We hire outdoor research robots to university groups and keep them running in the field. Our clients need a four-wheeled rover that carries their instruments over grass, gravel and campus paths, then drives indoors to be worked on. It must work in showers and mud, and turn round in a laboratory corridor.

Each rover carries two of our pan-tilt cameras (1.1 kg each, 1/4-20 tripod socket) and an inertial unit with four M4 holes at 60 × 88 mm. All run on 12 V. The client's own payload bolts on top with M5 screws. The rover must sense obstacles ahead, beside and behind, and offer a place at the rear to tie a tow rope. Anyone standing beside it must be able to stop it, even if its computer has crashed. One technician must be able to open it without tools, and it must stay open by itself when no payload is aboard.

Our workshop does sheet-metal and light machining work. It can't pay for moulds or casting dies, and its one welder has little time to spare.

| Need | Target or limit |
|---|---|
| Volume | 50 a year |
| Length × width × height | at most 900 × 700 × 800 mm |
| Mass with cameras and inertial unit | at most 55 kg |
| Payload | 25 kg |
| Speed, loaded | at least 1.0 m/s |
| Turning round, loaded | in a 1.2 m corridor |
| Slope, loaded | climb and park on 20° |
| Emergency stop from full speed, level | within 0.5 m |
| Ground clearance | at least 70 mm |
| Supply and run time | 24 V; 3 h at 180 W average |
| Build cost, without cameras and inertial unit | at most $12,000 |

**Design reasoning**

**Turning in a corridor**

The corridor settles the layout. With a wheelbase near 400 mm and 30° of steering lock, a steered rover needs 392 / tan 30° = 680 mm to its centreline plus half its width, so a circle of about 2 m. Running the two sides at different speeds turns the rover on the spot and needs no steering linkage. The price is scrubbing tyres, and that sizes the drive.

The rover may weigh 55 kg and its payload 25, so I size everything for 80 kg. On average each wheel carries 196 N, and at a friction of 0.8 it can push 157 N. With axles 392 mm apart and wheels 520 mm apart, 196 / √(196² + 260²) = 0.60 of that push lies along the wheel. Two wheels at 156 mm radius then take 2 × 94 × 0.156 = 29 N m a side. A square footprint of 520 mm would take 35 N m. I keep the wheelbase short.

A 20° slope pulls with 785 × sin 20° = 268 N. With 5% rolling drag that is 24 N m a side, so the turn governs.

**Two motors for four wheels**

Four motors would need four drivers, brakes and encoders, and a wheel that loses grip would take its motor's torque with it. The cost limit favours two motors, with each side's wheels joined by a belt. Chain would carry the load too, but it wants oil and throws it about inside the hull.

I buy a 24 V, 300 W gearmotor with brake and encoder. It gives 17.6 N m at 144 rpm. Pulleys of 22 and 44 teeth double that, less about 3%, to 34 N m at 72 rpm, which is 1.18 m/s. The motor belt pulls 17.6 / 0.028 = 630 N at rated load and 1,020 N at peak. If one wheel takes the whole 55 N m peak, the link belt pulls 55 / 0.0458 = 1,200 N. An ordinary belt of this 8 mm pitch and 20 mm width isn't enough, so I specify the high-torque construction. Its allowance has to be confirmed with the supplier.

The motor is 246 mm long and the bulkheads stand 242 mm apart, so two motors can't share a line. They lie crosswise at opposite corners, each with its tail in a steady on the far bulkhead. The batteries sit low between them. The belts run in side bays between bulkhead and wall, away from the wiring. A slotted motor plate tightens one belt, and an acetal idler in a sliding yoke tightens the other.

Each wheel has a 20 mm C45 axle in two 6004 bearings, 86 mm apart between centres. There are no springs, so on rough ground two wheels may carry everything, 392 N each. Add 314 N of sideways scrub at the tyre, and the keyed section inside the hub sees 63 N m of bending and up to 55 N m of torque, together 118 MPa. C45 yields above 300 MPa, and the rest is left for notches and bumps. But this bending reverses with every turn of the wheel, and between the bearings the belts' pull adds to it. Fatigue at both keyways and at the collar's sharp corners isn't worked out yet. Folded sheet can't hold two bearing bores in line. The outer housing is therefore fixed to the wall, and the inner one has 1 mm to move all round. It takes its place from the axle and is then clamped.

The tyres are a stock 6 inch size at 1 bar, the rover's only suspension. Their rims are two spun halves, which need a turned former and no die.

**A hull that opens under its payload**

A moulded shell would need a tool that 50 a year can't repay. I fold the tub from 2.5 mm 5052 aluminium; it weighs 3.3 kg, where 1.5 mm steel would weigh 5.8. Its end panels are screwed on. Only the 2 mm cover is welded, where nose and back meet the shell, so the welder has few seams to run. Most small round pieces are turned or sawn from 6061, and the sonar holders and fan hoods are printed in nylon powder. None of these needs a mould.

Two 8 mm rails spread the payload along the deck. Each stands 65 mm in from the deck's edge, so half of 245 N bends the sheet with 8 N m. Over the 461 mm left beside the display's opening that is 26 MPa, or 78 MPa in a 3 g bump, and this sheet yields at 160 MPa or more. Four metal stops under the cover's edge share the load with the hinges, so it can't crush the gasket. Squeezing 27,000 mm² of soft foam at about 25 kPa takes nearly 350 N a latch, and the over-centre latches draw 500 N.

The inertial unit shares the cameras' plate. On the rails it would leave the payload only the threads round the rear axle. The rover's own 52 kg lie about amid the wheels and 256 mm up, so on 20° they hold it down with 52 × (196 − 256 × tan 20°) = 5,350 kg mm. Over the rear axle, 25 kg would tip it backward with their centre hardly above the rails. Over the threads that take the unit's place, 77 mm behind the middle, they don't until it stands some 360 mm above them.

The cover hinges at the rear. Fitted out it weighs about 10 kg, so a gas spring must push some 220 N when it is shut and 25 N when it is open. A plain gas spring would lift it or let it fall. A friction type of 140 ± 130 N holds it anywhere up to 56°.

**Power, stopping and sensing**

Three hours at 180 W take 540 Wh. Two lithium iron phosphate batteries of 12.8 V and 30 Ah hold 768 Wh and weigh 8 kg. A lead-acid pair of the same size and charge costs a fraction as much, but it weighs 19 kg and would bring the rover to 52 − 8 + 19 = 63 kg, over the limit. The charger has to be one for lithium, at 29.2 V.

Both drives at rated load, with the electronics, draw about 34 A, behind a 40 A breaker and a 50 A fuse. Four stop buttons at the deck corners and a cover switch are wired in series. Opening that chain drops out the contactor and applies the spring brakes, with no program involved. The brakes hold 0.6 × 50 = 30 N m a side, or 385 N at the ground.

Of seventeen sonars, thirteen look out every 15° from straight ahead to square abeam on both sides, with one more at each side's rear and two facing aft. Two fans, one blowing in and one out, have hoods that open upward through a filter and drain the rain. The sonars, their holders and the nose panel would let water in round their edges, so they are bedded in neutral-cure silicone, which spares the panel's polycarbonate and can be cut for a repair. The cover's only spare openings, two for a laser scanner, are shut by bonded patches; I drill no others, as each would need a plug.

Battery leads are 10 mm² and motor leads AWG12. One sleeved loop crosses the hinge. Every wire to the electronics tray ends in a plug, so the tray lifts off the batteries.

**Building and mending it**

Housings and axles go into the tub first, then pulleys, belts and idlers, then the bulkheads. Motors are lowered in and pushed into their belts. End panels, bumper, wheels, batteries and tray follow. The cover is fitted out on the bench and hinged on; the gas spring's pin, the display and the latches come last. A wheel comes off with its hub by one screw. A new belt means taking out tray, batteries with their pan, both motors and a bulkhead, which I accept because the bulkhead in the way carries the motor and both inner bearings.

**Against the brief**

Three things that I ask for below aren't in the model that follows: further sonars, a prop for the cover, and the controller's limits on speed and acceleration. They hold up its release.

- Volume: met in principle; no piece that we make needs a mould or a casting die.
- Size: met, 774 × 630 mm, and under 700 mm high with the cameras tilted.
- Mass: not shown yet. My tally is about 52 kg against 55, and the finished rover has to be weighed. The 3 kg left have to cover the wiring, the sonars and prop still to come, and errors in my tally. The batteries' price has to be checked, and so has their current limit: 40 A lasting, and the motors' short peaks.
- Payload: to be tested. The deck has margin, and so have the axles against yield, but I haven't worked out the axles' fatigue, the hinges or the hull walls round the bearings. Those sums come before the test.
- Speed: met, 1.18 m/s.
- Corridor: the room is met, 930 mm swept when it turns about its middle. The torque is to be tested: its margin is some 15%, and grippier ground uses the motors' short-term peak.
- Slope: to be tested. Torque and brakes are enough, 24 of 34 N m to climb and 385 N of braking against 268 N. With 25 kg on the threads ahead of the rear axle, centred 100 mm above the rails, the whole weight lies 171 mm ahead of that axle and 385 mm up. The front wheels then lift if the rover gathers speed uphill, or brakes while backing down, at more than 9.81 × (171 / 385 × cos 20° − sin 20°) = 0.74 m/s². The controller therefore has to hold starts and ordinary stops to 0.5 m/s². An emergency stop while backing down reaches about 1.6 m/s² and can throw the rover over; how tall a load may stand, and whether it may back down such a slope at all, has to be worked out and tried. The threads round the rear axle are still open, and the same load centred over that axle tips the rover even at rest: 25 × 655 × tan 20° = 5,960 kg mm against 5,350. Over the first pair ahead of the axle, the front wheels lift at little more than 0.1 m/s². A heavy payload may therefore be centred no further back than 77 mm behind the middle, and the rover's instructions have to say so.
- Stop: to be tested. Braking takes 56 J / 385 N = 0.15 m; the motors' rotors and the relay's delay add to it. When it backs with the payload described above, the brakes' 385 / 77 = 5.0 m/s² exceeds the 9.81 × 171 / 385 = 4.4 m/s² at which the front wheels lift. How far they rise has to be calculated, and the reversing speed limited to suit.
- Clearance: met, 79.7 mm under the lowest screw heads, less some 4 mm of tyre squash.
- Run time: to be tested, as it needs 70% of the nominal charge.
- Cameras, inertial unit and payload screws: met, though the camera plate covers four of the fourteen free payload threads.
- Tow point: a drilled channel on the rear bumper, to be tested.
- Obstacles: missed. Tall ones are sensed ahead, abeam and straight behind, but low ones aren't, as every sonar looks out level from 348 mm up. No sonar looks diagonally backward, so the rear quarters are thin. Someone lying down or at a rear corner can be hit, so more sonars must go low at front and rear, with the bumper out of their view, and at those corners. The wheels fill the flanks, so there they must look down over the tyres from higher up; how low and how close they can look has to be tested. The sonar board's seventeen plugs are all taken, so it has to grow with them.
- Showers and mud: to be tested, with the silicone round the sonars, their holders and the nose panel.
- Opening: met without payload, missed with it. With 25 kg aboard the spring won't hold the cover, and its own end of stroke is the only stop; that needs a test. The cover could fall on the technician. Fully open, a payload centred 100 mm above the rails also hangs 277 mm behind the rear axle and all but balances the rover on its rear wheels: 25 × 277 + 10 × 93 = 7,855 kg mm against 42 × 189 = 7,938. A prop, hooked by hand to the hull and the cover, must hold the payload both ways and at a smaller angle; that angle, the hooks and the prop's place when stowed have to be worked out. Until then the payload must come off before the cover is opened.
- Cost: not costed, so the $12,000 isn't shown; parts and labour have to be priced before release. Two motors, folded sheet and stock tyres serve it; the lithium batteries and the further sonars will add to it.

design.py (build123d, millimetres) builds the pieces and their assembly, and ends with product, the parts list, where each made piece names the folder of its shop programs. Part 1 of 4:

FILE: design.py
"""X is forward, Y left, Z up. The body sheets share the rover's datum, on the floor amid the wheels.
The left drive is the right one turned half round about Z; a drive's sizes named _OUT count outward from the middle plane."""

import functools
import math

from build123d import *


# Body
X_FRONT, X_REAR, HALF_WIDTH = 328, -316, 195
FLOOR_Z, CHIN_Z, HULL_TOP = 85, 155, 305
CREASE_Z, DECK_Z, DECK_HALF = 380, 500, 165
HULL_T, COVER_T = 2.5, 2
HULL_RIM, COVER_RIM, END_FLANGE = 22, 18, 38
GASKET_T, GASKET_GAP = 6, 4.1  # soft EPDM sponge, ASTM D1056 2A1: 25 kPa at this squeeze, 350 N a latch
COVER_STOP, COVER_STOP_X, COVER_STOP_OUT = (30, 6, 4), (0, 280), 184
DRAIN_X, DRAIN_D, CORNER_SEAL, SEAL_SQUEEZE = 185, 8, (7, 21.5), 1.5
COVER_Z = HULL_TOP + GASKET_GAP
NOSE_X = X_FRONT - (DECK_Z - CREASE_Z)
CHIN_RUN = CHIN_Z - FLOOR_Z + HULL_T
WALL_OUT = HALF_WIDTH - HULL_T
FLOOR_TOP = FLOOR_Z + HULL_T
CEILING_Z = DECK_Z - COVER_T
LEAN = math.atan2(HALF_WIDTH - DECK_HALF, DECK_Z - CREASE_Z)
PANEL_SCREW_Y, PANEL_SCREW_Z = 172, (199, 275)
CONVERTER_Y, CONVERTER_SCREWS = 86, (52, PANEL_SCREW_Z[1] - PANEL_SCREW_Z[0])
CHIN_SCREW_BACK, CHIN_SCREW_Y = 92, (-170, 0, 170)

# Wheels
AXLE_X, TRACK_HALF, TYRE_R = 196, 260, 156
AXLE_Z = TYRE_R
LUGS = 28
RIM_T, RIM_BORE = 3, 40.2
RIM_DISH = [(RIM_BORE / 2, RIM_T), (46, RIM_T), (50, 25), (72, 28), (73.5, 46), (81, 47), (82, 53)]  # (r, z); 6 inch bead seat, 5 degree taper
WHEEL_BOLTS, WHEEL_PCD = 3, 63.5  # American kart pattern
RIM_STUD_TURN, RIM_STUD, RIM_NUT_ROOM = 40, 15, 11  # a flush stud each side of each wheel bolt
VALVE_R, VALVE_HOLE = 62, 11.5  # TR13 stem
HUB_D, HUB_FLANGE_D, HUB_FLANGE_T, HUB_LENGTH = 40, 80, 12, 42
CAP_D, CAP_T = 42, 6

# Drive
AXLE_D, COLLAR_D, AXLE_THREAD, AXLE_WASHER_T = 20, 25, 18, 4
BEARING_D, BEARING_W = 42, 12  # 6004-2RS
BEARING_FLOAT, IDLER_PRESS = 1.5, 0.08
SEAL_D, SEAL_W, LAND_D = 37, 7, 35  # DIN 3760, 25 x 37 x 7
CLIP_D, CLIP_T, GROOVE_W = 44.5, 1.75, 1.85  # DIN 472, 42
KEY_W, KEY_DEPTH, KEY_RISE = 6, 3.5, 2.8  # DIN 6885
PULLEY_KEY, HUB_KEY, MOTOR_KEY = 45, 36, 32
HOUSING_D, HOUSING_FLANGE_D, HOUSING_FLANGE_T, HOUSING_PCD = 50, 74, 8, 62
WALL_HOUSING_H, BULKHEAD_HOUSING_H, WALL_SEAT = 23, 13.5, 14
INNER_FLANGE_D, INNER_FLANGE_T, INNER_PCD, HOUSING_FLOAT = 82, 5, 68, 1
BULKHEAD_T, BULKHEAD_OUT, BULKHEAD_EDGE_OUT, BULKHEAD_TOP = 3, 121, 147, 300
BULKHEAD_ENDS, BULKHEAD_FOOT_HALF, BULKHEAD_SHELF_HALF = (-272, 256), 240, 135
BULKHEAD_SCREW_OUT, FOOT_SCREW_X = 136, (-200, -70, 70, 200)
BAY_OUT = BULKHEAD_OUT + BULKHEAD_T
BAY_WIDTH = WALL_OUT - BAY_OUT
INNER_BEARING_OUT, OUTER_BEARING_OUT = 111, HALF_WIDTH + WALL_SEAT - BEARING_W
STACK_OUT = INNER_BEARING_OUT + BEARING_W
HUB_OUT = 222
AXLE_OUT = INNER_BEARING_OUT + 1
AXLE_LENGTH = HUB_OUT + HUB_LENGTH - 1 - AXLE_OUT
BELT_PITCH, BELT_W, BELT_BACK, PITCH_RISE = 8, 20, 2.6, 0.7  # HTD 8M
GROOVE_R, GROOVE_DEPTH, TIP_R = 2.7, 3.6, 0.5
MOTOR_TEETH, AXLE_TEETH, LINK_TEETH = 22, 44, 36
PULLEY_W, PULLEY_FLANGE_T, PULLEY_BOSS, PULLEY_BOSS_D = 22, 2, 2, 30
PULLEY_OUT, PULLEY_LENGTH = 130, 2 * (PULLEY_BOSS + PULLEY_W) + PULLEY_FLANGE_T
LIGHTENING = (6, 20, 54, 15)  # holes in the axles' pulleys: count, diameter, circle, degrees from the key
MOTOR_BELT_OUT = PULLEY_OUT + PULLEY_BOSS + PULLEY_W / 2
LINK_BELT_OUT = MOTOR_BELT_OUT + PULLEY_W + PULLEY_FLANGE_T
PULLEY_KEY_OUT, HUB_KEY_OUT = PULLEY_OUT + PULLEY_LENGTH / 2, (HUB_OUT + AXLE_OUT + AXLE_LENGTH) / 2
KEYWAYS = {"pulley": (PULLEY_KEY_OUT - AXLE_OUT, PULLEY_KEY), "hub": (HUB_KEY_OUT - AXLE_OUT, HUB_KEY)}  # middle along the axle, length
SPACER_D = 26
SPACERS = {"inner": PULLEY_OUT - STACK_OUT, "outer": OUTER_BEARING_OUT - PULLEY_OUT - PULLEY_LENGTH}
MOTOR_RISE = 104.2  # centres for a belt of 480 mm
MOTOR_Z = AXLE_Z + MOTOR_RISE
MOTOR_PLATE_T, MOTOR_PILOT_D, MOTOR_PCD, MOTOR_SLOTS = 6, 40, 58, (88, 48)
MOTOR_OUT = BULKHEAD_OUT - MOTOR_PLATE_T
MOTOR_SHAFT_D, MOTOR_KEY_W, MOTOR_KEY_RISE, MOTOR_HUB = 16, 5, 2.3, 10
MOTOR_PULLEY_OUT, MOTOR_PULLEY_END = PULLEY_OUT - MOTOR_HUB, MOTOR_BELT_OUT + PULLEY_W / 2 + PULLEY_BOSS
MOTOR_TAIL_D, MOTOR_NOTCH, TAIL_NOTCH = 64, 66, 76
STEADY, STEADY_SCREWS, GROMMET_WALL = (114, 84, 3), 96, 2
RELEASE_BACK, RELEASE_W, RELEASE_REACH, RELEASE_TURN = 200, 5, 62, 30
# bore, key width, key rise, then (teeth, boss length) inboard and outboard of the flange; the two pulleys of a belt guide it from opposite sides
PULLEYS = {"motor": (MOTOR_SHAFT_D, MOTOR_KEY_W, MOTOR_KEY_RISE, (0, MOTOR_HUB), (MOTOR_TEETH, PULLEY_BOSS)),
           "axle": (AXLE_D, KEY_W, KEY_RISE, (AXLE_TEETH, PULLEY_BOSS), (LINK_TEETH, PULLEY_BOSS)),
           "link": (AXLE_D, KEY_W, KEY_RISE, (LINK_TEETH, PULLEY_LENGTH - PULLEY_W - PULLEY_FLANGE_T), (0, 0))}
CORNER_POST_SPAN = 132
POST_X, BAY_POST_Z, STAY_POST_Z, POST_D, POST_THREAD = 18, 227, 283, 14, 11
IDLER_Z, IDLER_TRAVEL = 189.5, 5  # takes up a belt of 1080 mm, 2 mm either way
IDLER_D, IDLER_W, IDLER_PLAY = 50, 26, 0.4
IDLER_SLEEVE_D, IDLER_PIN_D, IDLER_BEARING_D, IDLER_BEARING_W = 20, 15, 32, 9  # 6002-2RS
IDLER_BORE, IDLER_COLLAR_D, IDLER_COLLAR_W = 28, 27, 4
IDLER_STACK = IDLER_W + 0.1  # over both bearings: the second stops on the spacer, short of the roller's shoulder
IDLER_SPACER = IDLER_STACK - 2 * IDLER_BEARING_W
IDLER_OUT = LINK_BELT_OUT - IDLER_W / 2
YOKE_T, YOKE_OUT, YOKE_X, YOKE_Z = 3, BAY_OUT + 0.5, (4.5, 43), (222, 289)
POST_LENGTH, IDLER_PIN_LENGTH = BAY_WIDTH - YOKE_T, WALL_OUT - YOKE_OUT
IDLER_SLEEVES = {"inner": IDLER_OUT - YOKE_OUT - YOKE_T - IDLER_PLAY, "outer": WALL_OUT - YOKE_T - IDLER_OUT - IDLER_STACK}

# Cover hinge and gas spring
HINGE_T, KNUCKLE_R, HINGE_PIN_D = 3, 5.5, 5
HINGE_X, HINGE_Z, HINGE_Y = X_REAR - KNUCKLE_R, HULL_TOP + GASKET_GAP / 2, 138
HINGE_LENGTH, HINGE_LEAF, HINGE_HOLES = 50, 25, (28, 16)
STAY_OUT, EYE_W, EYE_D, EYE_PLAY = 161, 10, 10.1, 0.6
STAY_HEAD, STAY_FOOT = (-226, 425), (POST_X, STAY_POST_Z)
STAY_EXTENDED, STAY_STROKE = 420, 160
STAY_LENGTH = math.dist(STAY_HEAD, STAY_FOOT)
STAY_TRAVEL = STAY_EXTENDED - STAY_LENGTH
STAY_SHOULDER = STAY_OUT + (EYE_W + EYE_PLAY) / 2 - BAY_OUT
STAY_PIN, STAY_PIN_THREAD = (10, 12), 13  # shoulder screw ISO 7379, M8
STAY_FACE_OUT = STAY_OUT + STAY_PIN[1] / 2 + AXLE_WASHER_T


def stay_angle(length):
    """At the hinge, between the two ends of the gas spring."""
    a, b = (math.dist((HINGE_X, HINGE_Z), end) for end in (STAY_HEAD, STAY_FOOT))
    return math.degrees(math.acos((a * a + b * b - length * length) / (2 * a * b)))


COVER_OPEN = stay_angle(STAY_EXTENDED) - stay_angle(STAY_LENGTH)

# Cover fittings
BRACKET_SCREWS, BRACKET_UP = (40, 68), 71
BRACKET, BRACKET_THREAD = (60, 84, 6), 8
LATCH_PIVOT_Z, LATCH_PIVOT_OUT, LATCH_BAR_Z, LATCH_BAR_OUT, LATCH_T = 292, 9, 326, 7, 1.5
LATCH_CRANK, LATCH_LEVER, LATCH_WIRE = 18, 54, 3
LATCH_RIVET_Z, KEEPER_RIVET_Z, KEEPER_RIVET_X = (264, 282), 336, 6.5
SONAR_Z, WINDOW_H, SONAR_SCREW_RISE = 348, 46, 16.5
SONAR_D, SONAR_T, SONAR_MOUTH_D, SONAR_TUBE_D, SONAR_SOCKET = 43, 8, 39, 50, 19
SONAR_CLIP_D = 45.5  # DIN 472, 43
# window length, half span of the screws, and (place, aim in degrees) of each sonar, in front left to right as seen from outside, on the sides rear to front
SONAR_BANKS = {"front": (322, 171, [(-130, -30), (-62, -15), (0, 0), (62, 15), (130, 30)]),
               "right": (254, 136, [(-102, 0), (-42, 15), (22, 30), (95, 45)]),
               "left": (254, 136, [(102, 0), (42, -15), (-22, -30), (-95, -45)]),
               "single": (46, 33, [(0, 0)])}
SIDE_BANK_X, SIDE_SONAR_X = 179, -275
REAR_SONAR_Y = 76
NOSE_WINDOW, NOSE_SCREWS = (174, 147, 63), (150, 73)  # half widths below and above, half height; screw grid
PANE_T, PANE_HOLE = 3, 5
FAN_Y, FAN_SIZE, FAN_T, FAN_SCREWS, FAN_BORE = 71, 120, 25, 105, 116
HOOD_DEPTHS, HOOD_WALL, HOOD_FLANGE_T, HOOD_NECK, FILTER_T = (20, 48), 2, 3, 92, 10
SPOUT_D, SPOUT_BORE, SPOUT_LENGTH = 10, 6, 34
COVER_SWITCH_AT, COVER_SWITCH = (15, 184), (30, 12, 7)
PATCH, PATCH_T = [(235, 3), (318, 3), (235, 50)], 1  # along X and up the slope
STOP_X, STOP_Y, STOP_HOLE, STOP_TRAVEL = (-294, 179), 133, 22.3, 4
RAIL_X, RAIL_Y, RAIL_H, RAIL_T = (-313, 206), 100, 55, 8
RAIL_HOLE_X, RAIL_HOLE_Z, RAIL_HOLE_D, RAIL_PITCH, RAIL_HOLES = -281, 29, 31, 51, 9
RAIL_WEBS = [RAIL_HOLE_X + (k + 0.5) * RAIL_PITCH for k in range(RAIL_HOLES)]
PAYLOAD_X, RAIL_THREAD = RAIL_WEBS[:5] + RAIL_WEBS[6:8], 12  # free M5 threads in the top edge
RAIL_TOP = DECK_Z + RAIL_H
CROSSBAR_X, CROSSBAR, CROSSBAR_WALL, CROSSBAR_LENGTH = (3, 143), 20, 2, 240
CAMERA_PLATE_X, CAMERA_PLATE = 78, (172, 512, 4)
CAMERA_Z = RAIL_TOP + CROSSBAR + CAMERA_PLATE[2]
CAMERA_X, CAMERA_Y, TILT_Z, LEFT_TILT, TRIPOD_X = 93, 186, 56, 17, -14
CAMERA_BACK, CAMERA_R, CAMERA_SOCKET_Z = -96, 66, 17
CAMERA_PLUGS = {"Power plug": (-22, 5.5, 10), "Video plug": (0, 8.3, 11), "Control plug": (22, 9.5, 12)}  # y, nose, grip
PLUG_LENGTH, PLUG_NOSE = 32, 6
IMU_X, IMU, IMU_SCREWS, IMU_SOCKET_Z = 90, (76, 76, 81), (60, 88), 35
IMU_Z = CAMERA_Z  # it shares the cameras' plate
AERIAL_AT, AERIAL_KNEE, AERIAL_WHIP, AERIAL_LEAN = (-208, -127), 48, 122, 19
DISPLAY_X, DISPLAY_CUT, DISPLAY_SCREWS = -207, (58, 88), (68, 102)
KNOB_PLATE_X, KNOB_PLATE = -280, (52, 112)
KNOB_AT = (-288, -42)
GLANDS_AT = [(-93, -135), (-93, 135), (-150, 68)]

# Bumper
BUMPER_X, BUMPER_TOP = -387, 260
CHANNEL, BUMPER_BAR, BUMPER_BAR_LENGTH = (76, 35, 4), (20, 50, 2), 330
BUMPER_Z, BUMPER_ARM_Y, BUMPER_ARM_D = BUMPER_TOP - BUMPER_BAR[1] / 2, 128, 30
BUMPER_ARM_LENGTH, BUMPER_SPIGOT_D = X_REAR - BUMPER_X - BUMPER_BAR[2], 16
ROPE_HOLE_Y, ROPE_HOLE_BACK = 50, 20
BACKING = (46, 80, 3)

# Supply and electronics
BATTERY, TERMINAL_Y, TERMINAL_H, TERMINAL_STUD = (130, 195, 160), 75, 6, 10  # size U1, 2 mm more at most
PAD_T, FOAM_T, FOAM_SQUEEZED, PAN_H, LUG_T = 3, 12, 8, 26, 1.5
BATTERY_X, PAN_HALF = (BATTERY[0] + GASKET_T) / 2, BATTERY[1] / 2 + 1.5 + PAD_T
BATTERY_FUSE_REACH, BATTERY_FUSE_BAR, BATTERY_FUSE_H = 36, 2.5, 13
PAN_TOP = FLOOR_TOP + COVER_T
BATTERY_Z = PAN_TOP + PAD_T
CLAMP_Z = BATTERY_Z + BATTERY[2] + FOAM_SQUEEZED
BATTERY_POSTS, BATTERY_POST_D, BATTERY_POST_THREAD, POST_SLEEVE, PAN_LENGTH = (290, 30), 12, 17, (18, 11.6), 306
MOUNT_X, MOUNT_H, MOUNT_STUD, MOUNT_SOCKET = 115, 15, 10, 5
TRAY_X, TRAY_HALF, TRAY_Z = (-205, 225), 149, BULKHEAD_TOP + MOUNT_H
TRAY_TOP = TRAY_Z + COVER_T
STANDOFF_H, BOARD_T, BOARD_CORNER = 10, 1.6, 3
DRIVER_BOARD, CONTROL_BOARD, SONAR_BOARD, BOARD_INSET = (100, 70), (120, 90), (150, 110), 5
DRIVERS_AT, CONTROL_AT, SONAR_BOARD_X = [(-150, 90, 0), (168, -96, 180)], (-32, 30), 30
HEAT_PAD_X, HEAT_PAD = -12, (30, 60, 8.5)
FUSES_AT, FUSE_SCREWS = (-142, -88), 98
CONTACTOR_AT, CONTACTOR_SCREWS = (-20, -100), 60
PC_AT, PC, PC_SCREWS = (140, 42), (130, 160, 62), (142, 120)
CONVERTER, CONVERTER_SOCKET = (66, 90, 32), (18, 14)
PORT_Z, BREAKER_Y, PORTS_Y = 274, -68, {"Charge socket": -22, "Joystick socket": 45, "Network socket": 80}
CHARGE_FUSE_Z, CHARGE_FUSE_DEPTH, CHARGE_FUSE_TABS = 232, 28, 12
TIE_MOUNT_H = 4.5
# cable tie mounts: x, y and the heading of the bundle
TRAY_TIES = {"loop": (-185, 12, 0), "fork": (-125, 12, 0), "fuses": (-125, -32, 0), "contactor": (-62, -45, 0),
             "middle": (15, -52, 0), "computer": (85, -58, 0), "supply": (200, -50, 0),
             "right signals": (-180, 42, 0), "left signals": (60, -100, 90), "left encoder": (170, -135, 0), "network": (-140, 135, 0)}
DECK_TIES = {"main 1": (-100, -58, 0), "main 2": (-222, -58, 0), "nose": (160, 0, 0), "cross": (-135, 0, 90), "imu": (-92, 55, 0),
             **{f"{side} {name}": (x, way * y, heading) for side, way in (("right", -1), ("left", 1))
                for name, x, y, heading in (("side", 85, 115, 90), ("link", 5, 118, 0), ("camera", -35, 125, 0), ("middle", -90, 84, 0),
                                            ("rear", -230, 84, 0))}}
WALL_TIE, BACK_TIE_Y, BACK_TIE_Z, PANE_TIE = (160, 45), 122, 405, -10
HULL_TIES = {"battery": (-80, 283)}  # on the right bulkhead
CLEAR = {3: 3.4, 4: 4.5, 5: 5.5, 6: 6.6, 8: 9}
CLINCH = {3: (4.2, 6.3, 1.5), 4: (5.4, 7.9, 2), 5: (6.4, 8.7, 2), 6: (8.7, 11, 4)}  # hole, body, height

UP, DOWN = (Align.CENTER, Align.CENTER, Align.MIN), (Align.CENTER, Align.CENTER, Align.MAX)
CUT = Mode.SUBTRACT
X, Y, Z, BACK, RIGHT, BELOW = (1, 0, 0), (0, 1, 0), (0, 0, 1), (-1, 0, 0), (0, -1, 0), (0, 0, -1)


# ---------------------------------------------------------------- places
def grid(dx, dy, z=0):
    return [Pos(x * dx / 2, y * dy / 2, z) for x in (-1, 1) for y in (-1, 1)]


def circle(d, count, z=0, start=0):
    return [Rot(0, 0, start + k * 360 / count) * Pos(d / 2, 0, z) for k in range(count)]


def each(frames, spots):
    return [frame * spot for frame in frames for spot in spots]


def both_ends(length, x=0):
    return [Pos(x, 0, length), Pos(x, 0) * Rot(180, 0, 0)]


def point(place, x=0, y=0, z=0):
    return [round(v, 3) for v in (place * Pos(x, y, z)).position]


def toward(place, x=0, y=0, z=0):
    return [round(v, 4) for v in (place * Pos(x, y, z)).position - place.position]


def lifted(frames, z):
    return [frame * Pos(0, 0, z) for frame in frames]


def behind(frames, depth=0):
    """The same spots on the far side of a wall, facing the other way."""
    return [frame * Pos(0, 0, -depth) * Rot(180, 0, 0) for frame in frames]


SIDES = [Rot(0, 0, turn) * Plane.XZ.location for turn in (0, 180)]  # right, left: x along, y up, z outward
FRONT = Plane((X_FRONT, 0, 0), (0, 1, 0), (1, 0, 0)).location
REAR = Plane((X_REAR, 0, 0), (0, -1, 0), (-1, 0, 0)).location
ENDS = [Pos(X_FRONT, 0, 0), Pos(X_REAR, 0, 0) * Rot(0, 0, 180)]
SLOPE = Plane((0, -HALF_WIDTH, CREASE_Z), (1, 0, 0), (0, -math.cos(LEAN), math.sin(LEAN)))
LEFT_SLOPE = Plane((0, HALF_WIDTH, CREASE_Z), (1, 0, 0), (0, -math.cos(LEAN), -math.sin(LEAN)))
NOSE = Plane(((NOSE_X + X_FRONT) / 2, 0, (DECK_Z + CREASE_Z) / 2), (0, 1, 0), (1, 0, 1))
AXLES = each(SIDES, [Pos(-AXLE_X, AXLE_Z), Pos(AXLE_X, AXLE_Z)])  # right rear, right front, left front, left rear
WHEELS = [axle * Rot(0, 0, turn) for axle, turn in zip(AXLES, (180, 0, 180, 0))]
DRIVEN, TRAILING = WHEELS[::2], WHEELS[1::2]
MOTORS = each(SIDES, [Pos(-AXLE_X, MOTOR_Z)])
IDLERS = each(SIDES, [Pos(0, IDLER_Z)])
POSTS = each(SIDES, [Pos(*STAY_FOOT), Pos(POST_X, BAY_POST_Z)])  # the first carries the gas spring
CORNER_POSTS = each(SIDES, [Pos(way * CORNER_POST_SPAN / 2 - AXLE_X, STAY_POST_Z) for way in (-1, 1)])
STEADY_SPOTS = [Pos(way * STEADY_SCREWS / 2, 0) for way in (-1, 1)]
RIM_STUDS = [spot for way in (-1, 1) for spot in circle(WHEEL_PCD, WHEEL_BOLTS, 0, way * RIM_STUD_TURN)]
CONVERTER_SPOT = Pos(CONVERTER_Y, sum(PANEL_SCREW_Z) / 2)
CONVERTER_PLACE = FRONT * CONVERTER_SPOT * Pos(0, 0, -HULL_T) * Rot(0, 180, 0)
CHARGE_FUSE_SPOT = Pos(-PORTS_Y["Charge socket"], CHARGE_FUSE_Z)
GASKET = Pos((X_FRONT + X_REAR) / 2, 0, HULL_TOP)
STAY = Plane((STAY_HEAD[0], -STAY_OUT, STAY_HEAD[1]), Y, (STAY_FOOT[0] - STAY_HEAD[0], 0, STAY_FOOT[1] - STAY_HEAD[1])).location
STAY_FACE = SIDES[0] * Pos(*STAY_HEAD, STAY_FACE_OUT) * Rot(180, 0, 0)
STAY_BRACKET = SLOPE.location * Pos(STAY_HEAD[0], BRACKET_UP, -COVER_T) * Rot(180, 0, 0)
TERMINALS = [Pos(0, y, BATTERY[2] + TERMINAL_H) for y in (-TERMINAL_Y, TERMINAL_Y)]  # plus, minus
BATTERY_FUSE = Pos(-BATTERY_X, 0, BATTERY_Z) * TERMINALS[0]
FUSE_STUD = BATTERY_FUSE * Pos(-BATTERY_FUSE_REACH, 0, BATTERY_FUSE_H)
HINGES = [REAR * Pos(y, HINGE_Z) for y in (HINGE_Y, -HINGE_Y)]
HOLDERS = {"front": [FRONT * Pos(0, SONAR_Z, -COVER_T)],
           "right": [SIDES[0] * Pos(SIDE_BANK_X, SONAR_Z, HALF_WIDTH - COVER_T)],
           "left": [SIDES[1] * Pos(-SIDE_BANK_X, SONAR_Z, HALF_WIDTH - COVER_T)],
           "single": [SIDES[0] * Pos(SIDE_SONAR_X, SONAR_Z, HALF_WIDTH - COVER_T), REAR * Pos(REAR_SONAR_Y, SONAR_Z, -COVER_T),
                      SIDES[1] * Pos(-SIDE_SONAR_X, SONAR_Z, HALF_WIDTH - COVER_T), REAR * Pos(-REAR_SONAR_Y, SONAR_Z, -COVER_T)]}
FANS = [NOSE.location * Pos(y, 0, -COVER_T) for y in (-FAN_Y, FAN_Y)]
STOPS = [Pos(x, y, DECK_Z) for x in STOP_X for y in (-STOP_Y, STOP_Y)]
CAMERAS = [Pos(CAMERA_X, y, CAMERA_Z) for y in (-CAMERA_Y, CAMERA_Y)]
HEADS = [camera * Pos(0, 0, TILT_Z) * Rot(0, tilt, 0) for camera, tilt in zip(CAMERAS, (0, LEFT_TILT))]
DRIVERS = [Pos(x, y, TRAY_Z + STANDOFF_H) * Rot(0, 0, turn) for x, y, turn in DRIVERS_AT]
CONTROL = Pos(*CONTROL_AT, TRAY_Z + STANDOFF_H)
SONAR_CONTROL = Pos(SONAR_BOARD_X, 0, DECK_Z - STANDOFF_H) * Rot(180, 0, 0)
PORTS = {name: REAR * Pos(-y, PORT_Z) for name, y in PORTS_Y.items()}
BREAKER = REAR * Pos(-BREAKER_Y, PORT_Z)
BUMPER_ARMS = [REAR * Pos(y, BUMPER_Z) for y in (BUMPER_ARM_Y, -BUMPER_ARM_Y)]


def board_holes(size):
    return grid(size[0] - 2 * BOARD_INSET, size[1] - 2 * BOARD_INSET)


def sonar_seats(bank):
    """Each sonar's face, just far enough back along its aim to clear the holder's plate."""
    return [Pos(x, 0) * Rot(0, aim, 0) * Pos(0, 0, -4 - SONAR_TUBE_D / 2 * abs(math.tan(math.radians(aim)))) for x, aim in SONAR_BANKS[bank][2]]


def holder_screws(bank, frames=None):
    return each(frames or HOLDERS[bank], grid(2 * SONAR_BANKS[bank][1], 2 * SONAR_SCREW_RISE, COVER_T))


def hinge_holes(way):
    return [Pos(x * HINGE_HOLES[0] / 2, way * HINGE_HOLES[1], HINGE_T) for x in (-1, 1)]


PANEL_SPOTS = [Pos(y, z) for y in (-PANEL_SCREW_Y, PANEL_SCREW_Y) for z in PANEL_SCREW_Z]
CHIN_SPOTS = behind([Pos(-CHIN_SCREW_BACK, y, FLOOR_Z - HULL_T) for y in CHIN_SCREW_Y])
NOSE_SPOTS = [Pos(k * NOSE_SCREWS[0], j * NOSE_SCREWS[1]) for k in (-1, 0, 1) for j in (-1, 1)]
TRAY_BOARD_HOLES = each(DRIVERS, board_holes(DRIVER_BOARD)) + each([CONTROL], board_holes(CONTROL_BOARD))
DECK_BOARD_HOLES = each([SONAR_CONTROL], board_holes(SONAR_BOARD))

TIES = {**{name: Pos(x, y, TRAY_TOP) * Rot(0, 0, heading) for name, (x, y, heading) in TRAY_TIES.items()},
        **{name: SIDES[0] * Pos(*spot, BULKHEAD_OUT) * Rot(180, 0, 0) for name, spot in HULL_TIES.items()},
        **{name: Pos(x, y, CEILING_Z) * Rot(180, 0, heading) for name, (x, y, heading) in DECK_TIES.items()},
        "right wall": SLOPE.location * Pos(*WALL_TIE, -COVER_T) * Rot(180, 0, 90), "left wall": LEFT_SLOPE.location * Pos(*WALL_TIE, COVER_T) * Rot(0, 0, 90),
        "switch": LEFT_SLOPE.location * Pos(COVER_SWITCH_AT[0], WALL_TIE[1], COVER_T) * Rot(0, 0, 90),
        **{f"{name} back": REAR * Pos(y, BACK_TIE_Z, -COVER_T) * Rot(180, 0, 90) for name, y in (("right", BACK_TIE_Y), ("main", 0), ("left", -BACK_TIE_Y))},
        "pane": NOSE.location * Pos(0, PANE_TIE, -COVER_T - PANE_T) * Rot(180, 0, 90)}
COVER_TIES = [name for name in TIES if name not in TRAY_TIES | HULL_TIES]
CAMERA_SOCKETS = {name: Pos(CAMERA_BACK, y, CAMERA_SOCKET_Z) * Rot(0, -90, 0) for name, (y, _, _) in CAMERA_PLUGS.items()}

# Where each copy stands. A fastener's z points out of the work.
AT = {
    "Wall housing": lifted(AXLES, HALF_WIDTH),
    "Wall housing screw, thread lock": behind(each(AXLES, circle(HOUSING_PCD, 4, WALL_OUT, 45))),
    "Bulkhead housing": behind(lifted(AXLES, BULKHEAD_OUT)),
    "Bulkhead housing screw, thread lock": behind(each(AXLES, circle(INNER_PCD, 4, BULKHEAD_OUT - INNER_FLANGE_T, 45))),
    "Axle bearing": lifted(WHEELS, OUTER_BEARING_OUT) + lifted(WHEELS, INNER_BEARING_OUT),
    "Bearing circlip": lifted(AXLES, OUTER_BEARING_OUT - CLIP_T),
    "Lip seal": lifted(AXLES, HALF_WIDTH + WALL_HOUSING_H - SEAL_W),
    "Axle": lifted(WHEELS, AXLE_OUT),
    **{name: each(WHEELS, [Pos(AXLE_D / 2 - KEY_DEPTH, 0, out) * Rot(0, 90, 0)]) for name, out in (("Pulley key", PULLEY_KEY_OUT), ("Hub key", HUB_KEY_OUT))},
    "Outer spacer": lifted(WHEELS, OUTER_BEARING_OUT - SPACERS["outer"]),
    "Inner spacer": lifted(WHEELS, STACK_OUT),
    "Link pulley": lifted(TRAILING, PULLEY_OUT),
    "Axle pulley": lifted(DRIVEN, PULLEY_OUT),
    "Axle washer": behind(lifted(WHEELS, INNER_BEARING_OUT)),
    "Axle screw, thread lock": behind(lifted(WHEELS, INNER_BEARING_OUT - AXLE_WASHER_T)),
    "Hub": lifted(WHEELS, HUB_OUT),
    "Hub cap": lifted(WHEELS, HUB_OUT + HUB_LENGTH),
    "Hub screw, thread lock": lifted(WHEELS, HUB_OUT + HUB_LENGTH + CAP_T),
    "Tyre": lifted(WHEELS, TRACK_HALF),
    "Inner rim half": behind(lifted(WHEELS, TRACK_HALF)),
    "Rim stud": behind(each(lifted(WHEELS, TRACK_HALF + RIM_T), RIM_STUDS)),
    "Rim nut": behind(each(lifted(WHEELS, TRACK_HALF - RIM_T), RIM_STUDS)),
    "Wheel bolt, thread lock": each(WHEELS, circle(WHEEL_PCD, WHEEL_BOLTS, TRACK_HALF + RIM_T)),
    "Link belt": each(SIDES, [Pos(0, AXLE_Z, LINK_BELT_OUT)]),
    "Motor belt": lifted(AXLES[::2], MOTOR_BELT_OUT),
    "Idler pin": lifted(IDLERS, YOKE_OUT),
    "Idler": lifted(IDLERS, IDLER_OUT),
    "Idler bearing": lifted(IDLERS, IDLER_OUT) + lifted(IDLERS, IDLER_OUT + IDLER_STACK - IDLER_BEARING_W),
    "Idler spacer": lifted(IDLERS, IDLER_OUT + IDLER_BEARING_W),
    "Inner idler sleeve": lifted(IDLERS, IDLER_OUT - IDLER_SLEEVES["inner"]),
    "Outer idler sleeve": lifted(IDLERS, IDLER_OUT + IDLER_STACK),
    "Stay post": lifted(POSTS[:1], BAY_OUT),
    "Bay post": lifted(POSTS[1:], BAY_OUT),
    "Post screw, thread lock": lifted(POSTS, HALF_WIDTH) + behind(lifted(POSTS, BULKHEAD_OUT)),
    "Corner post": lifted(CORNER_POSTS, BAY_OUT),
    "Corner screw, thread lock": lifted(CORNER_POSTS, HALF_WIDTH) + behind(lifted(CORNER_POSTS, BULKHEAD_OUT)),
    "Bulkhead": [Rot(0, 0, turn) for turn in (0, 180)],
    "Foot screw, thread lock": behind([Rot(0, 0, turn) * Pos(x, -BULKHEAD_SCREW_OUT, FLOOR_Z) for turn in (0, 180) for x in FOOT_SCREW_X]),
    "Rubber mount": [Rot(0, 0, turn) * Pos(x, -BULKHEAD_SCREW_OUT, BULKHEAD_TOP) for turn in (0, 180) for x in (-MOUNT_X, MOUNT_X)],
    "Gearmotor": lifted(MOTORS, MOTOR_OUT),
    "Motor screw, thread lock": each(MOTORS, circle(MOTOR_PCD, 4, BULKHEAD_OUT, 45)),
    "Motor plate screw, thread lock": behind(each(MOTORS, grid(*MOTOR_SLOTS, MOTOR_OUT))),
    "Motor pulley": lifted(MOTORS, MOTOR_PULLEY_OUT),
    "Pulley washer": lifted(MOTORS, MOTOR_PULLEY_END),
    "Pulley screw, thread lock": lifted(MOTORS, MOTOR_PULLEY_END + 1.5),
    "Motor steady": behind(MOTORS, BAY_OUT),
    "Steady screw, thread lock": each(lifted(MOTORS, -BULKHEAD_OUT), STEADY_SPOTS),
    "Chin seal": each(ENDS, [Plane.XZ.offset(out).location for out in (WALL_OUT - GASKET_T, -WALL_OUT)]),
    "Corner seal": each(ENDS, [Pos(SEAL_SQUEEZE - HULL_T - CORNER_SEAL[0] / 2, way * (WALL_OUT - CORNER_SEAL[1] / 2), HULL_TOP - 8) for way in (-1, 1)]),
    "Cover stop": [Pos(x, way * COVER_STOP_OUT, COVER_Z - COVER_STOP[2]) for x in COVER_STOP_X for way in (-1, 1)],
    "Panel screw, thread lock": each([FRONT, REAR], PANEL_SPOTS) + each(ENDS, CHIN_SPOTS),
    "Bumper bolt": lifted(BUMPER_ARMS, X_REAR - BUMPER_X + CHANNEL[2]),
    "Backing plate": behind(BUMPER_ARMS, HULL_T),
    "Bumper nut": behind(BUMPER_ARMS, HULL_T + BACKING[2]),
    "Battery": [Pos(-BATTERY_X, 0, BATTERY_Z), Pos(BATTERY_X, 0, BATTERY_Z) * Rot(0, 0, 180)],
    "Battery post": grid(*BATTERY_POSTS, PAN_TOP),
    "Pan strip": behind(each(SIDES, [Pos(0, FLOOR_TOP + PAN_H - 10, PAN_HALF)])),
    "Battery screw, thread lock": behind(grid(*BATTERY_POSTS, FLOOR_Z)) + grid(*BATTERY_POSTS, CLAMP_Z + COVER_T),
    "Tray standoff": lifted(TRAY_BOARD_HOLES, -STANDOFF_H),
    "Deck standoff": lifted(DECK_BOARD_HOLES, -STANDOFF_H),
    "Tray board screw, thread lock": lifted(TRAY_BOARD_HOLES, BOARD_T),
    "Deck board screw, thread lock": lifted(DECK_BOARD_HOLES, BOARD_T),
    "Unit screw, thread lock": each([Pos(*PC_AT, TRAY_TOP + 3)], grid(*PC_SCREWS)) + [Pos(x + way * span / 2, y, TRAY_TOP + 3) for (x, y),
                                                                                      span in ((FUSES_AT, FUSE_SCREWS),
                                                                                               (CONTACTOR_AT, CONTACTOR_SCREWS)) for way in (-1, 1)],
    "Converter screw, thread lock": each([FRONT * CONVERTER_SPOT], grid(*CONVERTER_SCREWS)),
    "Port nut": behind(PORTS.values(), HULL_T),
    "Latch": each(SIDES, [Pos(0, LATCH_PIVOT_Z, HALF_WIDTH)]),
    "Latch rivet": each(SIDES, [Pos(0, z, HALF_WIDTH + LATCH_T) for z in LATCH_RIVET_Z]),
    "Latch keeper": each(SIDES, [Pos(0, KEEPER_RIVET_Z, HALF_WIDTH)]),
    "Keeper rivet": each(SIDES, [Pos(x, KEEPER_RIVET_Z, HALF_WIDTH + LATCH_T) for x in (-KEEPER_RIVET_X, KEEPER_RIVET_X)]),
    "Hull hinge screw, thread lock": each(HINGES, hinge_holes(-1)),
    "Cover hinge screw, thread lock": each(HINGES, hinge_holes(1)),
    "Bracket screw, thread lock": each([SLOPE.location * Pos(STAY_HEAD[0], BRACKET_UP)], grid(*BRACKET_SCREWS)),
    "Sonar": [place for bank in HOLDERS for place in each(HOLDERS[bank], sonar_seats(bank))],
    "Holder screw": [place for bank in HOLDERS for place in holder_screws(bank)],
    "Pane screw": each([NOSE.location], NOSE_SPOTS),
    "Fan screw": each(FANS, grid(FAN_SCREWS, FAN_SCREWS, 1.6)),
    "Fan nut": behind(each(FANS, grid(FAN_SCREWS, FAN_SCREWS)), PANE_T + FAN_T + HOOD_FLANGE_T),
    "Fan hood": lifted(FANS, -PANE_T - FAN_T),
    "Display screw": each([Pos(DISPLAY_X, 0, DECK_Z)], grid(*DISPLAY_SCREWS, 3)),
    "Stop nut": behind(STOPS, COVER_T),
    "Rail": [Pos(0, y, DECK_Z) for y in (-RAIL_Y, RAIL_Y)],
    "Rail screw, thread lock": behind([Pos(x, y, CEILING_Z) for y in (-RAIL_Y, RAIL_Y) for x in RAIL_WEBS]),
    "Crossbar screw, thread lock": [Pos(x, y, CAMERA_Z) for x in CROSSBAR_X for y in (-RAIL_Y, RAIL_Y)],
    "Tripod screw": behind(each(CAMERAS, [Pos(TRIPOD_X, 0)]), CAMERA_PLATE[2]),
    "IMU screw, thread lock": each([Pos(IMU_X, 0, IMU_Z)], grid(*IMU_SCREWS, 4)),
    "Gland": [Pos(*spot, DECK_Z) for spot in GLANDS_AT],
    "Thermal pad": each(DRIVERS, [Pos(HEAT_PAD_X, 0, COVER_T - STANDOFF_H)]),
    "Fan": lifted(FANS[:1], -PANE_T) + behind(FANS[1:], PANE_T + FAN_T),  # the right one blows in, the left one out
    "Crossbar plug": [Pos(x, 0, RAIL_TOP + CROSSBAR / 2) * end for x in CROSSBAR_X for end in lifted(SIDES, CROSSBAR_LENGTH / 2)],
    "Bumper plug": each([Pos(BUMPER_X + BUMPER_BAR[0] / 2, 0, BUMPER_Z)], lifted(SIDES, BUMPER_BAR_LENGTH / 2)),
    "Edge trim": [Pos(x, 0, TRAY_Z + COVER_T / 2) * Rot(0, 0, turn) for x, turn in zip(TRAY_X, (180, 0))],
    "Tray tie mount": [TIES[name] for name in TRAY_TIES],
    "Hull tie mount": [TIES[name] for name in HULL_TIES],
    "Cover tie mount": [TIES[name] for name in COVER_TIES],
    **{name: each(CAMERAS, [socket]) for name, socket in CAMERA_SOCKETS.items()},
    "IMU plug": [Pos(IMU_X - IMU[0] / 2, 0, IMU_Z + IMU_SOCKET_Z) * Rot(0, -90, 0)],
}
AT.update({
    "Terminal nut": [BATTERY_FUSE * Pos(0, 0, BATTERY_FUSE_BAR), *lifted([FUSE_STUD, *each(AT["Battery"], TERMINALS)[1:3]], LUG_T),
                     AT["Battery"][1] * TERMINALS[1] * Pos(0, 0, 2 * LUG_T)],
    "Housing nut": behind(AT["Bulkhead housing screw, thread lock"], INNER_FLANGE_T + BULKHEAD_T),
    "Steady nut": behind(AT["Steady screw, thread lock"], BULKHEAD_T + STEADY[2]),
    "Fan filter": each(AT["Fan hood"], [Pos(0, FAN_SIZE / 2, (HOOD_WALL - HOOD_DEPTHS[1] - HOOD_FLANGE_T) / 2) * Rot(90, 0, 0)]),
    "Panel nut": behind(AT["Panel screw, thread lock"], 2 * HULL_T),
    "Foot nut": behind(AT["Foot screw, thread lock"], HULL_T + BULKHEAD_T),
    "Motor plate nut": behind(AT["Motor plate screw, thread lock"], MOTOR_PLATE_T + BULKHEAD_T),
    "Mount nut": behind(AT["Rubber mount"], BULKHEAD_T),
    "Tray screw, thread lock": lifted(AT["Rubber mount"], MOUNT_H + COVER_T),
    "Unit nut": behind(AT["Unit screw, thread lock"], 3 + COVER_T),
    "Hull hinge nut": behind(AT["Hull hinge screw, thread lock"], HINGE_T + HULL_T),
    "Cover hinge nut": behind(AT["Cover hinge screw, thread lock"], HINGE_T + COVER_T),
    "Sonar ring": lifted(AT["Sonar"], -SONAR_T - CLIP_T),
    "Pane nut": behind(AT["Pane screw"], COVER_T + PANE_T),
    "Gland nut": behind(AT["Gland"], COVER_T),
    "Display nut": behind(AT["Display screw"], 3 + COVER_T),
})


# ---------------------------------------------------------------- sketches and features
def beside(points, t):
    """The line that runs t to the left of points."""
    spots = [Vector(*p) for p in points]
    lefts = [(b - a).normalized().rotate(Axis.Z, 90) for a, b in zip(spots, spots[1:])]
    return [p + (m + n) * (t / (1 + m.dot(n))) for p, m, n in zip(spots, lefts[:1] + lefts, lefts + lefts[-1:])]


def folded(plane, points, t):
    """Section of a sheet that is bent at a radius of its thickness: one face runs through points, the metal lies to their left."""
    outer, inner = [Vector(*p) for p in points], beside(points, t)
    with BuildSketch(plane) as section:
        Polygon(*outer, *inner[::-1], align=None)
        for k in range(1, len(outer) - 1):
            left = (outer[k] - outer[k - 1]).cross(outer[k + 1] - outer[k]).Z > 0
            for corner, radius in zip((inner[k], outer[k]) if left else (outer[k], inner[k]), (t, 2 * t)):
                fillet(section.vertices().sort_by_distance(corner)[0], radius)
    return section.sketch


def outline(plane, points, radius=0):
    with BuildSketch(plane) as shape:
        area = sum(a[0] * b[1] - a[1] * b[0] for a, b in zip(points, points[1:] + points[:1]))
        Polygon(*(points if area > 0 else points[::-1]), align=None)
        if radius:
            fillet(shape.vertices(), radius)
    return shape.sketch


def both_halves(points):
    """Points of one half, then their mirror images in the opposite order."""
    return points + [(-u, v) for u, v in points[::-1]]


def holes(places, d, depth):
    """Holes that run from each place against its z."""
    with Locations(*places):
        Cylinder(d / 2, depth, align=DOWN, mode=CUT)


def sonar_windows(bank, frames):
    with BuildSketch(*frames) as windows:
        RectangleRounded(SONAR_BANKS[bank][0], WINDOW_H, 2)
    return windows.sketch


def ring_section(outer, inner, length, edge=0.3):
    """Half section (r, z) of a plain ring with broken edges."""
    a, b = inner / 2, outer / 2
    return [(a + edge, 0), (b - edge, 0), (b, edge), (b, length - edge), (b - edge, length), (a + edge, length), (a, length - edge), (a, edge)]


def housing_outside(spigot, height, flange_d, flange_t):
    a, b = HOUSING_D / 2, flange_d / 2
    return [(a - 0.5, -spigot), (a, 0.5 - spigot), (a, 0), (b - 0.5, 0), (b, 0.5), (b, flange_t - 0.5), (b - 0.5, flange_t),
            (a, flange_t), (a, height - 0.5), (a - 0.5, height)]


def tip_radius(teeth):
    return teeth * BELT_PITCH / (2 * math.pi) - PITCH_RISE


def belt_spans(wheels, lift):
    """Start and end of each straight span, lift above the belt's inside. wheels: (x, y, r) anticlockwise; r is negative where the belt bends backward."""
    spans = []
    for (ax, ay, ar), (bx, by, br) in zip(wheels, wheels[1:] + wheels[:1]):
        way = math.atan2(by - ay, bx - ax) - math.acos((ar - br) / math.hypot(bx - ax, by - ay))
        out = Vector(math.cos(way), math.sin(way))
        spans.append((Vector(ax, ay) + out * (ar + lift), Vector(bx, by) + out * (br + lift)))
    return spans


# ---------------------------------------------------------------- hull
def make_hull_tub():
    rear, front = X_REAR + 3 * HULL_T, X_FRONT - 3 * HULL_T
    with BuildPart() as tub:
        trough = both_halves([(HULL_RIM - HALF_WIDTH, HULL_TOP), (-HALF_WIDTH, HULL_TOP), (-HALF_WIDTH, FLOOR_Z)])
        extrude(folded(Plane.YZ.offset(rear), trough, HULL_T), front - rear)
        for end in ENDS:
            chin = [(-CHIN_RUN - 2.5, FLOOR_Z - 5), (5, FLOOR_Z - 5), (5, CHIN_Z + 9), (3.5 - CHIN_RUN, FLOOR_Z + 5), (-CHIN_RUN - 2.5, FLOOR_Z + 5)]
            extrude(outline(Plane(end * Plane.XZ.location), chin), HALF_WIDTH, both=True, mode=CUT)
            # flanges that the end panel is screwed to
            flange = [(-20, -HALF_WIDTH), (-HULL_T, -HALF_WIDTH), (-HULL_T, END_FLANGE - HALF_WIDTH)]
            for points in (flange, [(x, -y) for x, y in flange[::-1]]):
                extrude(folded(Plane(end * Pos(0, 0, CHIN_Z + 4)), points, HULL_T), HULL_TOP - CHIN_Z - 12)
        holes(lifted(AT["Panel screw, thread lock"], -HULL_T), CLINCH[5][0], HULL_T)
        holes(AT["Wall housing"], HOUSING_D + 0.2, HULL_T)
        holes(AT["Wall housing screw, thread lock"] + AT["Post screw, thread lock"][:4] + AT["Foot screw, thread lock"] + AT["Battery screw, thread lock"][:4],
              CLEAR[5], HULL_T)
        holes(AT["Corner screw, thread lock"][:4], CLEAR[5], HULL_T)
        holes([Pos(x, 0, FLOOR_TOP) for x in (-DRAIN_X, DRAIN_X)], DRAIN_D, HULL_T)
        holes(lifted(AT["Latch rivet"], -LATCH_T), 3.2, HULL_T)
    return tub.part


def end_panel(openings):
    """An end of the hull with its chin and its share of the rim; the outer face is x = 0. openings: (places on that face, diameter)."""
    rim_half = HALF_WIDTH - HULL_RIM - 2
    with BuildPart() as panel:
        profile = [(-CHIN_RUN - 32, FLOOR_Z - HULL_T), (-CHIN_RUN, FLOOR_Z - HULL_T), (0, CHIN_Z), (0, HULL_TOP)]
        extrude(folded(Plane.XZ, profile, HULL_T), HALF_WIDTH, both=True)
        with Locations((0, 0, HULL_TOP)):
            Box(20, 2 * (rim_half + HULL_T), 14, mode=CUT)
        extrude(folded(Plane.XZ, [(0, HULL_TOP - 12), (0, HULL_TOP), (-HULL_RIM, HULL_TOP)], HULL_T), rim_half, both=True)
        holes(CHIN_SPOTS, 6, HULL_T)
        for spots, d in [(PANEL_SPOTS, 6), *openings]:
            holes(each([Plane.YZ.location], spots), d, HULL_T)
    return panel.part


def make_front_panel():
    return end_panel([(each([CONVERTER_SPOT], grid(*CONVERTER_SCREWS)), CLEAR[5])])


def make_rear_panel():
    hinges = each([Pos(y, HINGE_Z, -HINGE_T) for y in (-HINGE_Y, HINGE_Y)], hinge_holes(-1))
    return end_panel([([Pos(-y, PORT_Z) for y in PORTS_Y.values()], STOP_HOLE), ([Pos(-BREAKER_Y, PORT_Z), CHARGE_FUSE_SPOT], 12.3), (hinges, CLINCH[4][0]),
                      ([Pos(y, BUMPER_Z) for y in (-BUMPER_ARM_Y, BUMPER_ARM_Y)], CLEAR[8])])

def make_bulkhead():
    face, (head, tail) = Plane.XZ.offset(BULKHEAD_OUT), BULKHEAD_ENDS
    foot, shelf, ear = BULKHEAD_FOOT_HALF, BULKHEAD_SHELF_HALF, BULKHEAD_TOP - 6
    with BuildPart() as bulkhead:
        section = [(-BULKHEAD_EDGE_OUT, FLOOR_TOP), (-BULKHEAD_OUT, FLOOR_TOP), (-BULKHEAD_OUT, BULKHEAD_TOP), (-BULKHEAD_EDGE_OUT, BULKHEAD_TOP)]
        extrude(folded(Plane.YZ.offset(head), section, BULKHEAD_T), tail - head)
        for way, end in ((-1, head), (1, tail)):
            for corner in ([(way * shelf, ear), (end, ear), (end, BULKHEAD_TOP), (way * shelf, BULKHEAD_TOP)],
                           [(way * foot, FLOOR_TOP), (end, FLOOR_TOP), (end, MOTOR_Z - 24), (way * foot, AXLE_Z + 30)]):
                extrude(outline(face, corner), 40, mode=CUT)
        with BuildSketch(face):
            with Locations((-AXLE_X, MOTOR_Z)):  # this side's motor and the tail of the other's are lowered into these notches
                RectangleRounded(MOTOR_NOTCH, MOTOR_NOTCH + 24, 8)
            with Locations((AXLE_X, MOTOR_Z)):
                RectangleRounded(TAIL_NOTCH, TAIL_NOTCH + 12, 8)
                with Locations(*STEADY_SPOTS):
                    SlotCenterToCenter(6, CLEAR[5], rotation=90)
            with Locations((-72, 196), (82, 196)):
                RectangleRounded(104, 150, 20)
        extrude(amount=BULKHEAD_T, mode=CUT)
        holes(AT["Bulkhead housing"][:2], HOUSING_D + 2 * HOUSING_FLOAT, BULKHEAD_T)
        holes(AT["Post screw, thread lock"][4:6] + AT["Corner screw, thread lock"][4:6], CLEAR[5], BULKHEAD_T)
        for name, count, size in (("Foot nut", 4, 5), ("Housing nut", 8, 5), ("Motor plate nut", 4, 6), ("Mount nut", 2, 4)):
            holes(AT[name][:count], CLINCH[size][0], BULKHEAD_T)
    return bulkhead.part


def make_gasket():
    with BuildPart() as gasket:
        with BuildSketch():
            RectangleRounded(X_FRONT - X_REAR - 8, 2 * HALF_WIDTH - 8, 6)
            RectangleRounded(X_FRONT - X_REAR - 2 * COVER_RIM, 2 * (HALF_WIDTH - COVER_RIM), 4, mode=CUT)
            with Locations(*[(stop.position.X - GASKET.position.X, stop.position.Y) for stop in AT["Cover stop"]]):
                RectangleRounded(*COVER_STOP[:2], 2, mode=CUT)
        extrude(amount=GASKET_T)
    return gasket.part


def make_cover_stop():
    """Lies in a window of the gasket: the latches draw the cover onto it, and it carries the payload."""
    return plate(COVER_STOP, 2)


def make_chin_seal():
    """Sticks to the tub's side, and the chin of the end panel presses its edge."""
    low, high = FLOOR_Z + 5, CHIN_Z + 4
    with BuildPart() as seal:
        extrude(outline(Plane.XY, [(-CHIN_RUN - 5, low), (7 - CHIN_RUN, low), (-1, CHIN_Z - 0.5), (-1, high), (-9, high)]), GASKET_T)
    return seal.part


def make_corner_seal():
    return plate((*CORNER_SEAL, GASKET_T), 1)


def channel_holes():
    """For the bolts, and for the tow rope."""
    bolts = [Plane.YZ.location * Pos(y, BUMPER_Z - BUMPER_TOP + CHANNEL[0] / 2) for y in (-BUMPER_ARM_Y, BUMPER_ARM_Y)]
    return bolts + [Pos(-ROPE_HOLE_BACK, y, CHANNEL[0] / 2) for y in (-ROPE_HOLE_Y, ROPE_HOLE_Y)]


def bumper_bar_holes():
    return [Plane.YZ.location * Pos(y, 0, BUMPER_BAR[0] / 2) for y in (-BUMPER_ARM_Y, BUMPER_ARM_Y)]


def make_tow_channel():
    height, leg, wall = CHANNEL
    with BuildPart() as channel:
        with BuildSketch(Plane.XZ):
            Rectangle(leg, height, align=(Align.MAX, Align.CENTER))
            with Locations((-wall, 0)):
                Rectangle(leg, height - 2 * wall, align=(Align.MAX, Align.CENTER), mode=CUT)
        extrude(amount=HALF_WIDTH, both=True)
        holes(channel_holes(), CLEAR[8], wall)
    return channel.part


def make_bumper_bar():
    depth, height, wall = BUMPER_BAR
    with BuildPart() as bar:
        with BuildSketch(Plane.XZ):
            Rectangle(depth, height)
            Rectangle(depth - 2 * wall, height - 2 * wall, mode=CUT)
        extrude(amount=BUMPER_BAR_LENGTH / 2, both=True)
        holes(bumper_bar_holes(), CLEAR[8], depth)
        holes(bumper_bar_holes(), BUMPER_SPIGOT_D, wall)
    return bar.part


def plain_ring(outer, inner, length):
    with BuildPart() as ring:
        revolve(outline(Plane.XZ, ring_section(outer, inner, length)), Axis.Z)
    return ring.part


def make_bumper_arm():
    """Its spigot reaches through the bumper bar to the far wall, so the bolt clamps solid metal."""
    bore, r, spigot, shoulder = CLEAR[8] / 2, BUMPER_ARM_D / 2, BUMPER_SPIGOT_D / 2 - 0.2, X_REAR - BUMPER_X - BUMPER_BAR[0] - 0.4
    with BuildPart() as arm:
        revolve(outline(Plane.XZ, [(bore, 0), (r - 0.3, 0), (r, 0.3), (r, shoulder - 0.3), (r - 0.3, shoulder), (spigot, shoulder),
                                   (spigot, BUMPER_ARM_LENGTH - 0.3), (spigot - 0.3, BUMPER_ARM_LENGTH), (bore, BUMPER_ARM_LENGTH)]), Axis.Z)
    return arm.part


def tube_plug(width, height, wall):
    with BuildPart() as plug:
        Box(width, height, 2, align=UP)
        fillet(plug.edges().group_by(Axis.Z)[-1], 1.5)
        Box(width - 2 * wall - 3, height - 2 * wall - 3, 11, align=DOWN)
        with Locations(*[(0, 0, -z) for z in (3, 6, 9)]):  # ribs
            Box(width - 2 * wall + 0.08, height - 2 * wall + 0.08, 1)
    return plug.part


def plate(size, corner, *drilled):
    """A flat plate on z = 0. drilled: (places on its underside, diameter)."""
    with BuildPart() as flat:
        with BuildSketch():
            RectangleRounded(size[0], size[1], corner)
            for spots, d in drilled:
                with Locations(*spots):
                    Circle(d / 2, mode=CUT)
        extrude(amount=size[2])
    return flat.part


def make_backing_plate():
    return plate(BACKING, 6, ([Pos()], CLEAR[8]))


# ---------------------------------------------------------------- drive
def housing_threads():
    return circle(HOUSING_PCD, 4, HOUSING_FLANGE_T, 45)


def make_wall_housing():
    seat, seal, land, groove = BEARING_D / 2, SEAL_D / 2, LAND_D / 2, WALL_SEAT - BEARING_W
    with BuildPart() as housing:
        bore = [(seal + 0.5, WALL_HOUSING_H), (seal, WALL_HOUSING_H - 1), (seal, WALL_HOUSING_H - SEAL_W), (land, WALL_HOUSING_H - SEAL_W),
                (land, WALL_SEAT), (seat, WALL_SEAT), (seat, 0.5 - HULL_T), (seat + 0.5, -HULL_T)]
        revolve(outline(Plane.XZ, housing_outside(HULL_T, WALL_HOUSING_H, HOUSING_FLANGE_D, HOUSING_FLANGE_T) + bore), Axis.Z)
        holes([Pos(0, 0, groove)], CLIP_D, GROOVE_W)
        holes(housing_threads(), 5, HOUSING_FLANGE_T)
    return housing.part


FLOAT_HOLES, FLOAT_HOLE_D = circle(INNER_PCD, 4, INNER_FLANGE_T, 45), 5 + 2 * HOUSING_FLOAT


def make_bulkhead_housing():
    """The floating seat. It slides over the bearing, takes its place from the axle, and is clamped there through wide holes."""
    seat, lip, shoulder = BEARING_D / 2, LAND_D / 2, BULKHEAD_OUT - INNER_BEARING_OUT + BEARING_FLOAT
    with BuildPart() as housing:
        bore = [(lip, BULKHEAD_HOUSING_H), (lip, shoulder), (seat, shoulder), (seat, 0.5 - BULKHEAD_T), (seat + 0.5, -BULKHEAD_T)]
        revolve(outline(Plane.XZ, housing_outside(BULKHEAD_T, BULKHEAD_HOUSING_H, INNER_FLANGE_D, INNER_FLANGE_T) + bore), Axis.Z)
        holes(FLOAT_HOLES, FLOAT_HOLE_D, INNER_FLANGE_T)
    return housing.part


COLLAR, COLLAR_LEAD = (OUTER_BEARING_OUT + BEARING_W - AXLE_OUT, HUB_OUT - AXLE_OUT), 1.5


def make_axle():
    r, collar, (start, end) = AXLE_D / 2, COLLAR_D / 2, COLLAR
    with BuildPart() as axle:
        profile = [(0, 0), (r - 1, 0), (r, 1), (r, start), (collar - 0.5, start), (collar, start + COLLAR_LEAD), (collar, end), (r, end),
                   (r, AXLE_LENGTH - 1), (r - 1, AXLE_LENGTH), (0, AXLE_LENGTH)]
        revolve(outline(Plane.XZ, profile), Axis.Z)
        with BuildSketch(Plane.YZ.offset(r - KEY_DEPTH)):
            for middle, length in KEYWAYS.values():
                with Locations((0, middle)):
                    SlotOverall(length, KEY_W, rotation=90)
        extrude(amount=KEY_DEPTH, mode=CUT)
        tapped(both_ends(AXLE_LENGTH), 8, AXLE_THREAD)
    return axle.part


TAP_DRILL = {3: 2.5, 4: 3.3, 5: 4.2, 8: 6.8}
TAP_RUNOUT = 4


def tapped(places, size, depth):
    """Blind tapped holes, drilled a little deeper than their thread."""
    holes(places, TAP_DRILL[size], depth + TAP_RUNOUT)
    holes(places, size, depth)
    with Locations(*behind(places, depth + TAP_RUNOUT)):
        Cone(TAP_DRILL[size] / 2, 0, 0.3 * TAP_DRILL[size], align=UP, mode=CUT)


def pulley_teeth(teeth, z=0):
    """The toothed outline of an HTD 8M pulley."""
    tip = tip_radius(teeth)
    with BuildSketch(Plane.XY.offset(z)) as wheel:
        Circle(tip)
        with PolarLocations(tip - GROOVE_DEPTH + 2 * GROOVE_R, teeth):
            SlotOverall(4 * GROOVE_R, 2 * GROOVE_R, mode=CUT)
        fillet([v for v in wheel.vertices() if abs(math.hypot(v.X, v.Y) - tip) < 0.01], TIP_R)
    return wheel.sketch


def pulley(kind):
    bore, key, rise, (inner, inner_boss), (outer, outer_boss) = PULLEYS[kind]
    flange = inner_boss + (PULLEY_W if inner else 0)
    length = flange + PULLEY_FLANGE_T + (PULLEY_W if outer else 0) + outer_boss
    with BuildPart() as wheel:
        with Locations((0, 0, flange)):
            Cylinder(tip_radius(max(inner, outer)) + 4, PULLEY_FLANGE_T, align=UP)
        for teeth, z in ((inner, inner_boss), (outer, flange + PULLEY_FLANGE_T)):
            if teeth:
                extrude(pulley_teeth(teeth, z), PULLEY_W)
        Cylinder(PULLEY_BOSS_D / 2, length, align=UP)
        Hole(bore / 2)
        chamfer([e for e in wheel.edges().filter_by(GeomType.CIRCLE) if abs(e.radius - bore / 2) < 0.01], 0.5)
        Box(bore / 2 + rise, key, length, align=(Align.MIN, Align.CENTER, Align.MIN), mode=CUT)
        if inner:
            holes(circle(LIGHTENING[2], LIGHTENING[0], length, LIGHTENING[3]), LIGHTENING[1], length)
    return wheel.part


def make_motor_pulley():
    return pulley("motor")


def make_axle_pulley():
    """Takes the motor belt and the link belt, so the other wheel's torque passes no key here."""
    return pulley("axle")


def make_link_pulley():
    return pulley("link")


def make_inner_spacer():
    return plain_ring(SPACER_D, AXLE_D + 0.2, SPACERS["inner"])


def make_outer_spacer():
    return plain_ring(SPACER_D, AXLE_D + 0.2, SPACERS["outer"])
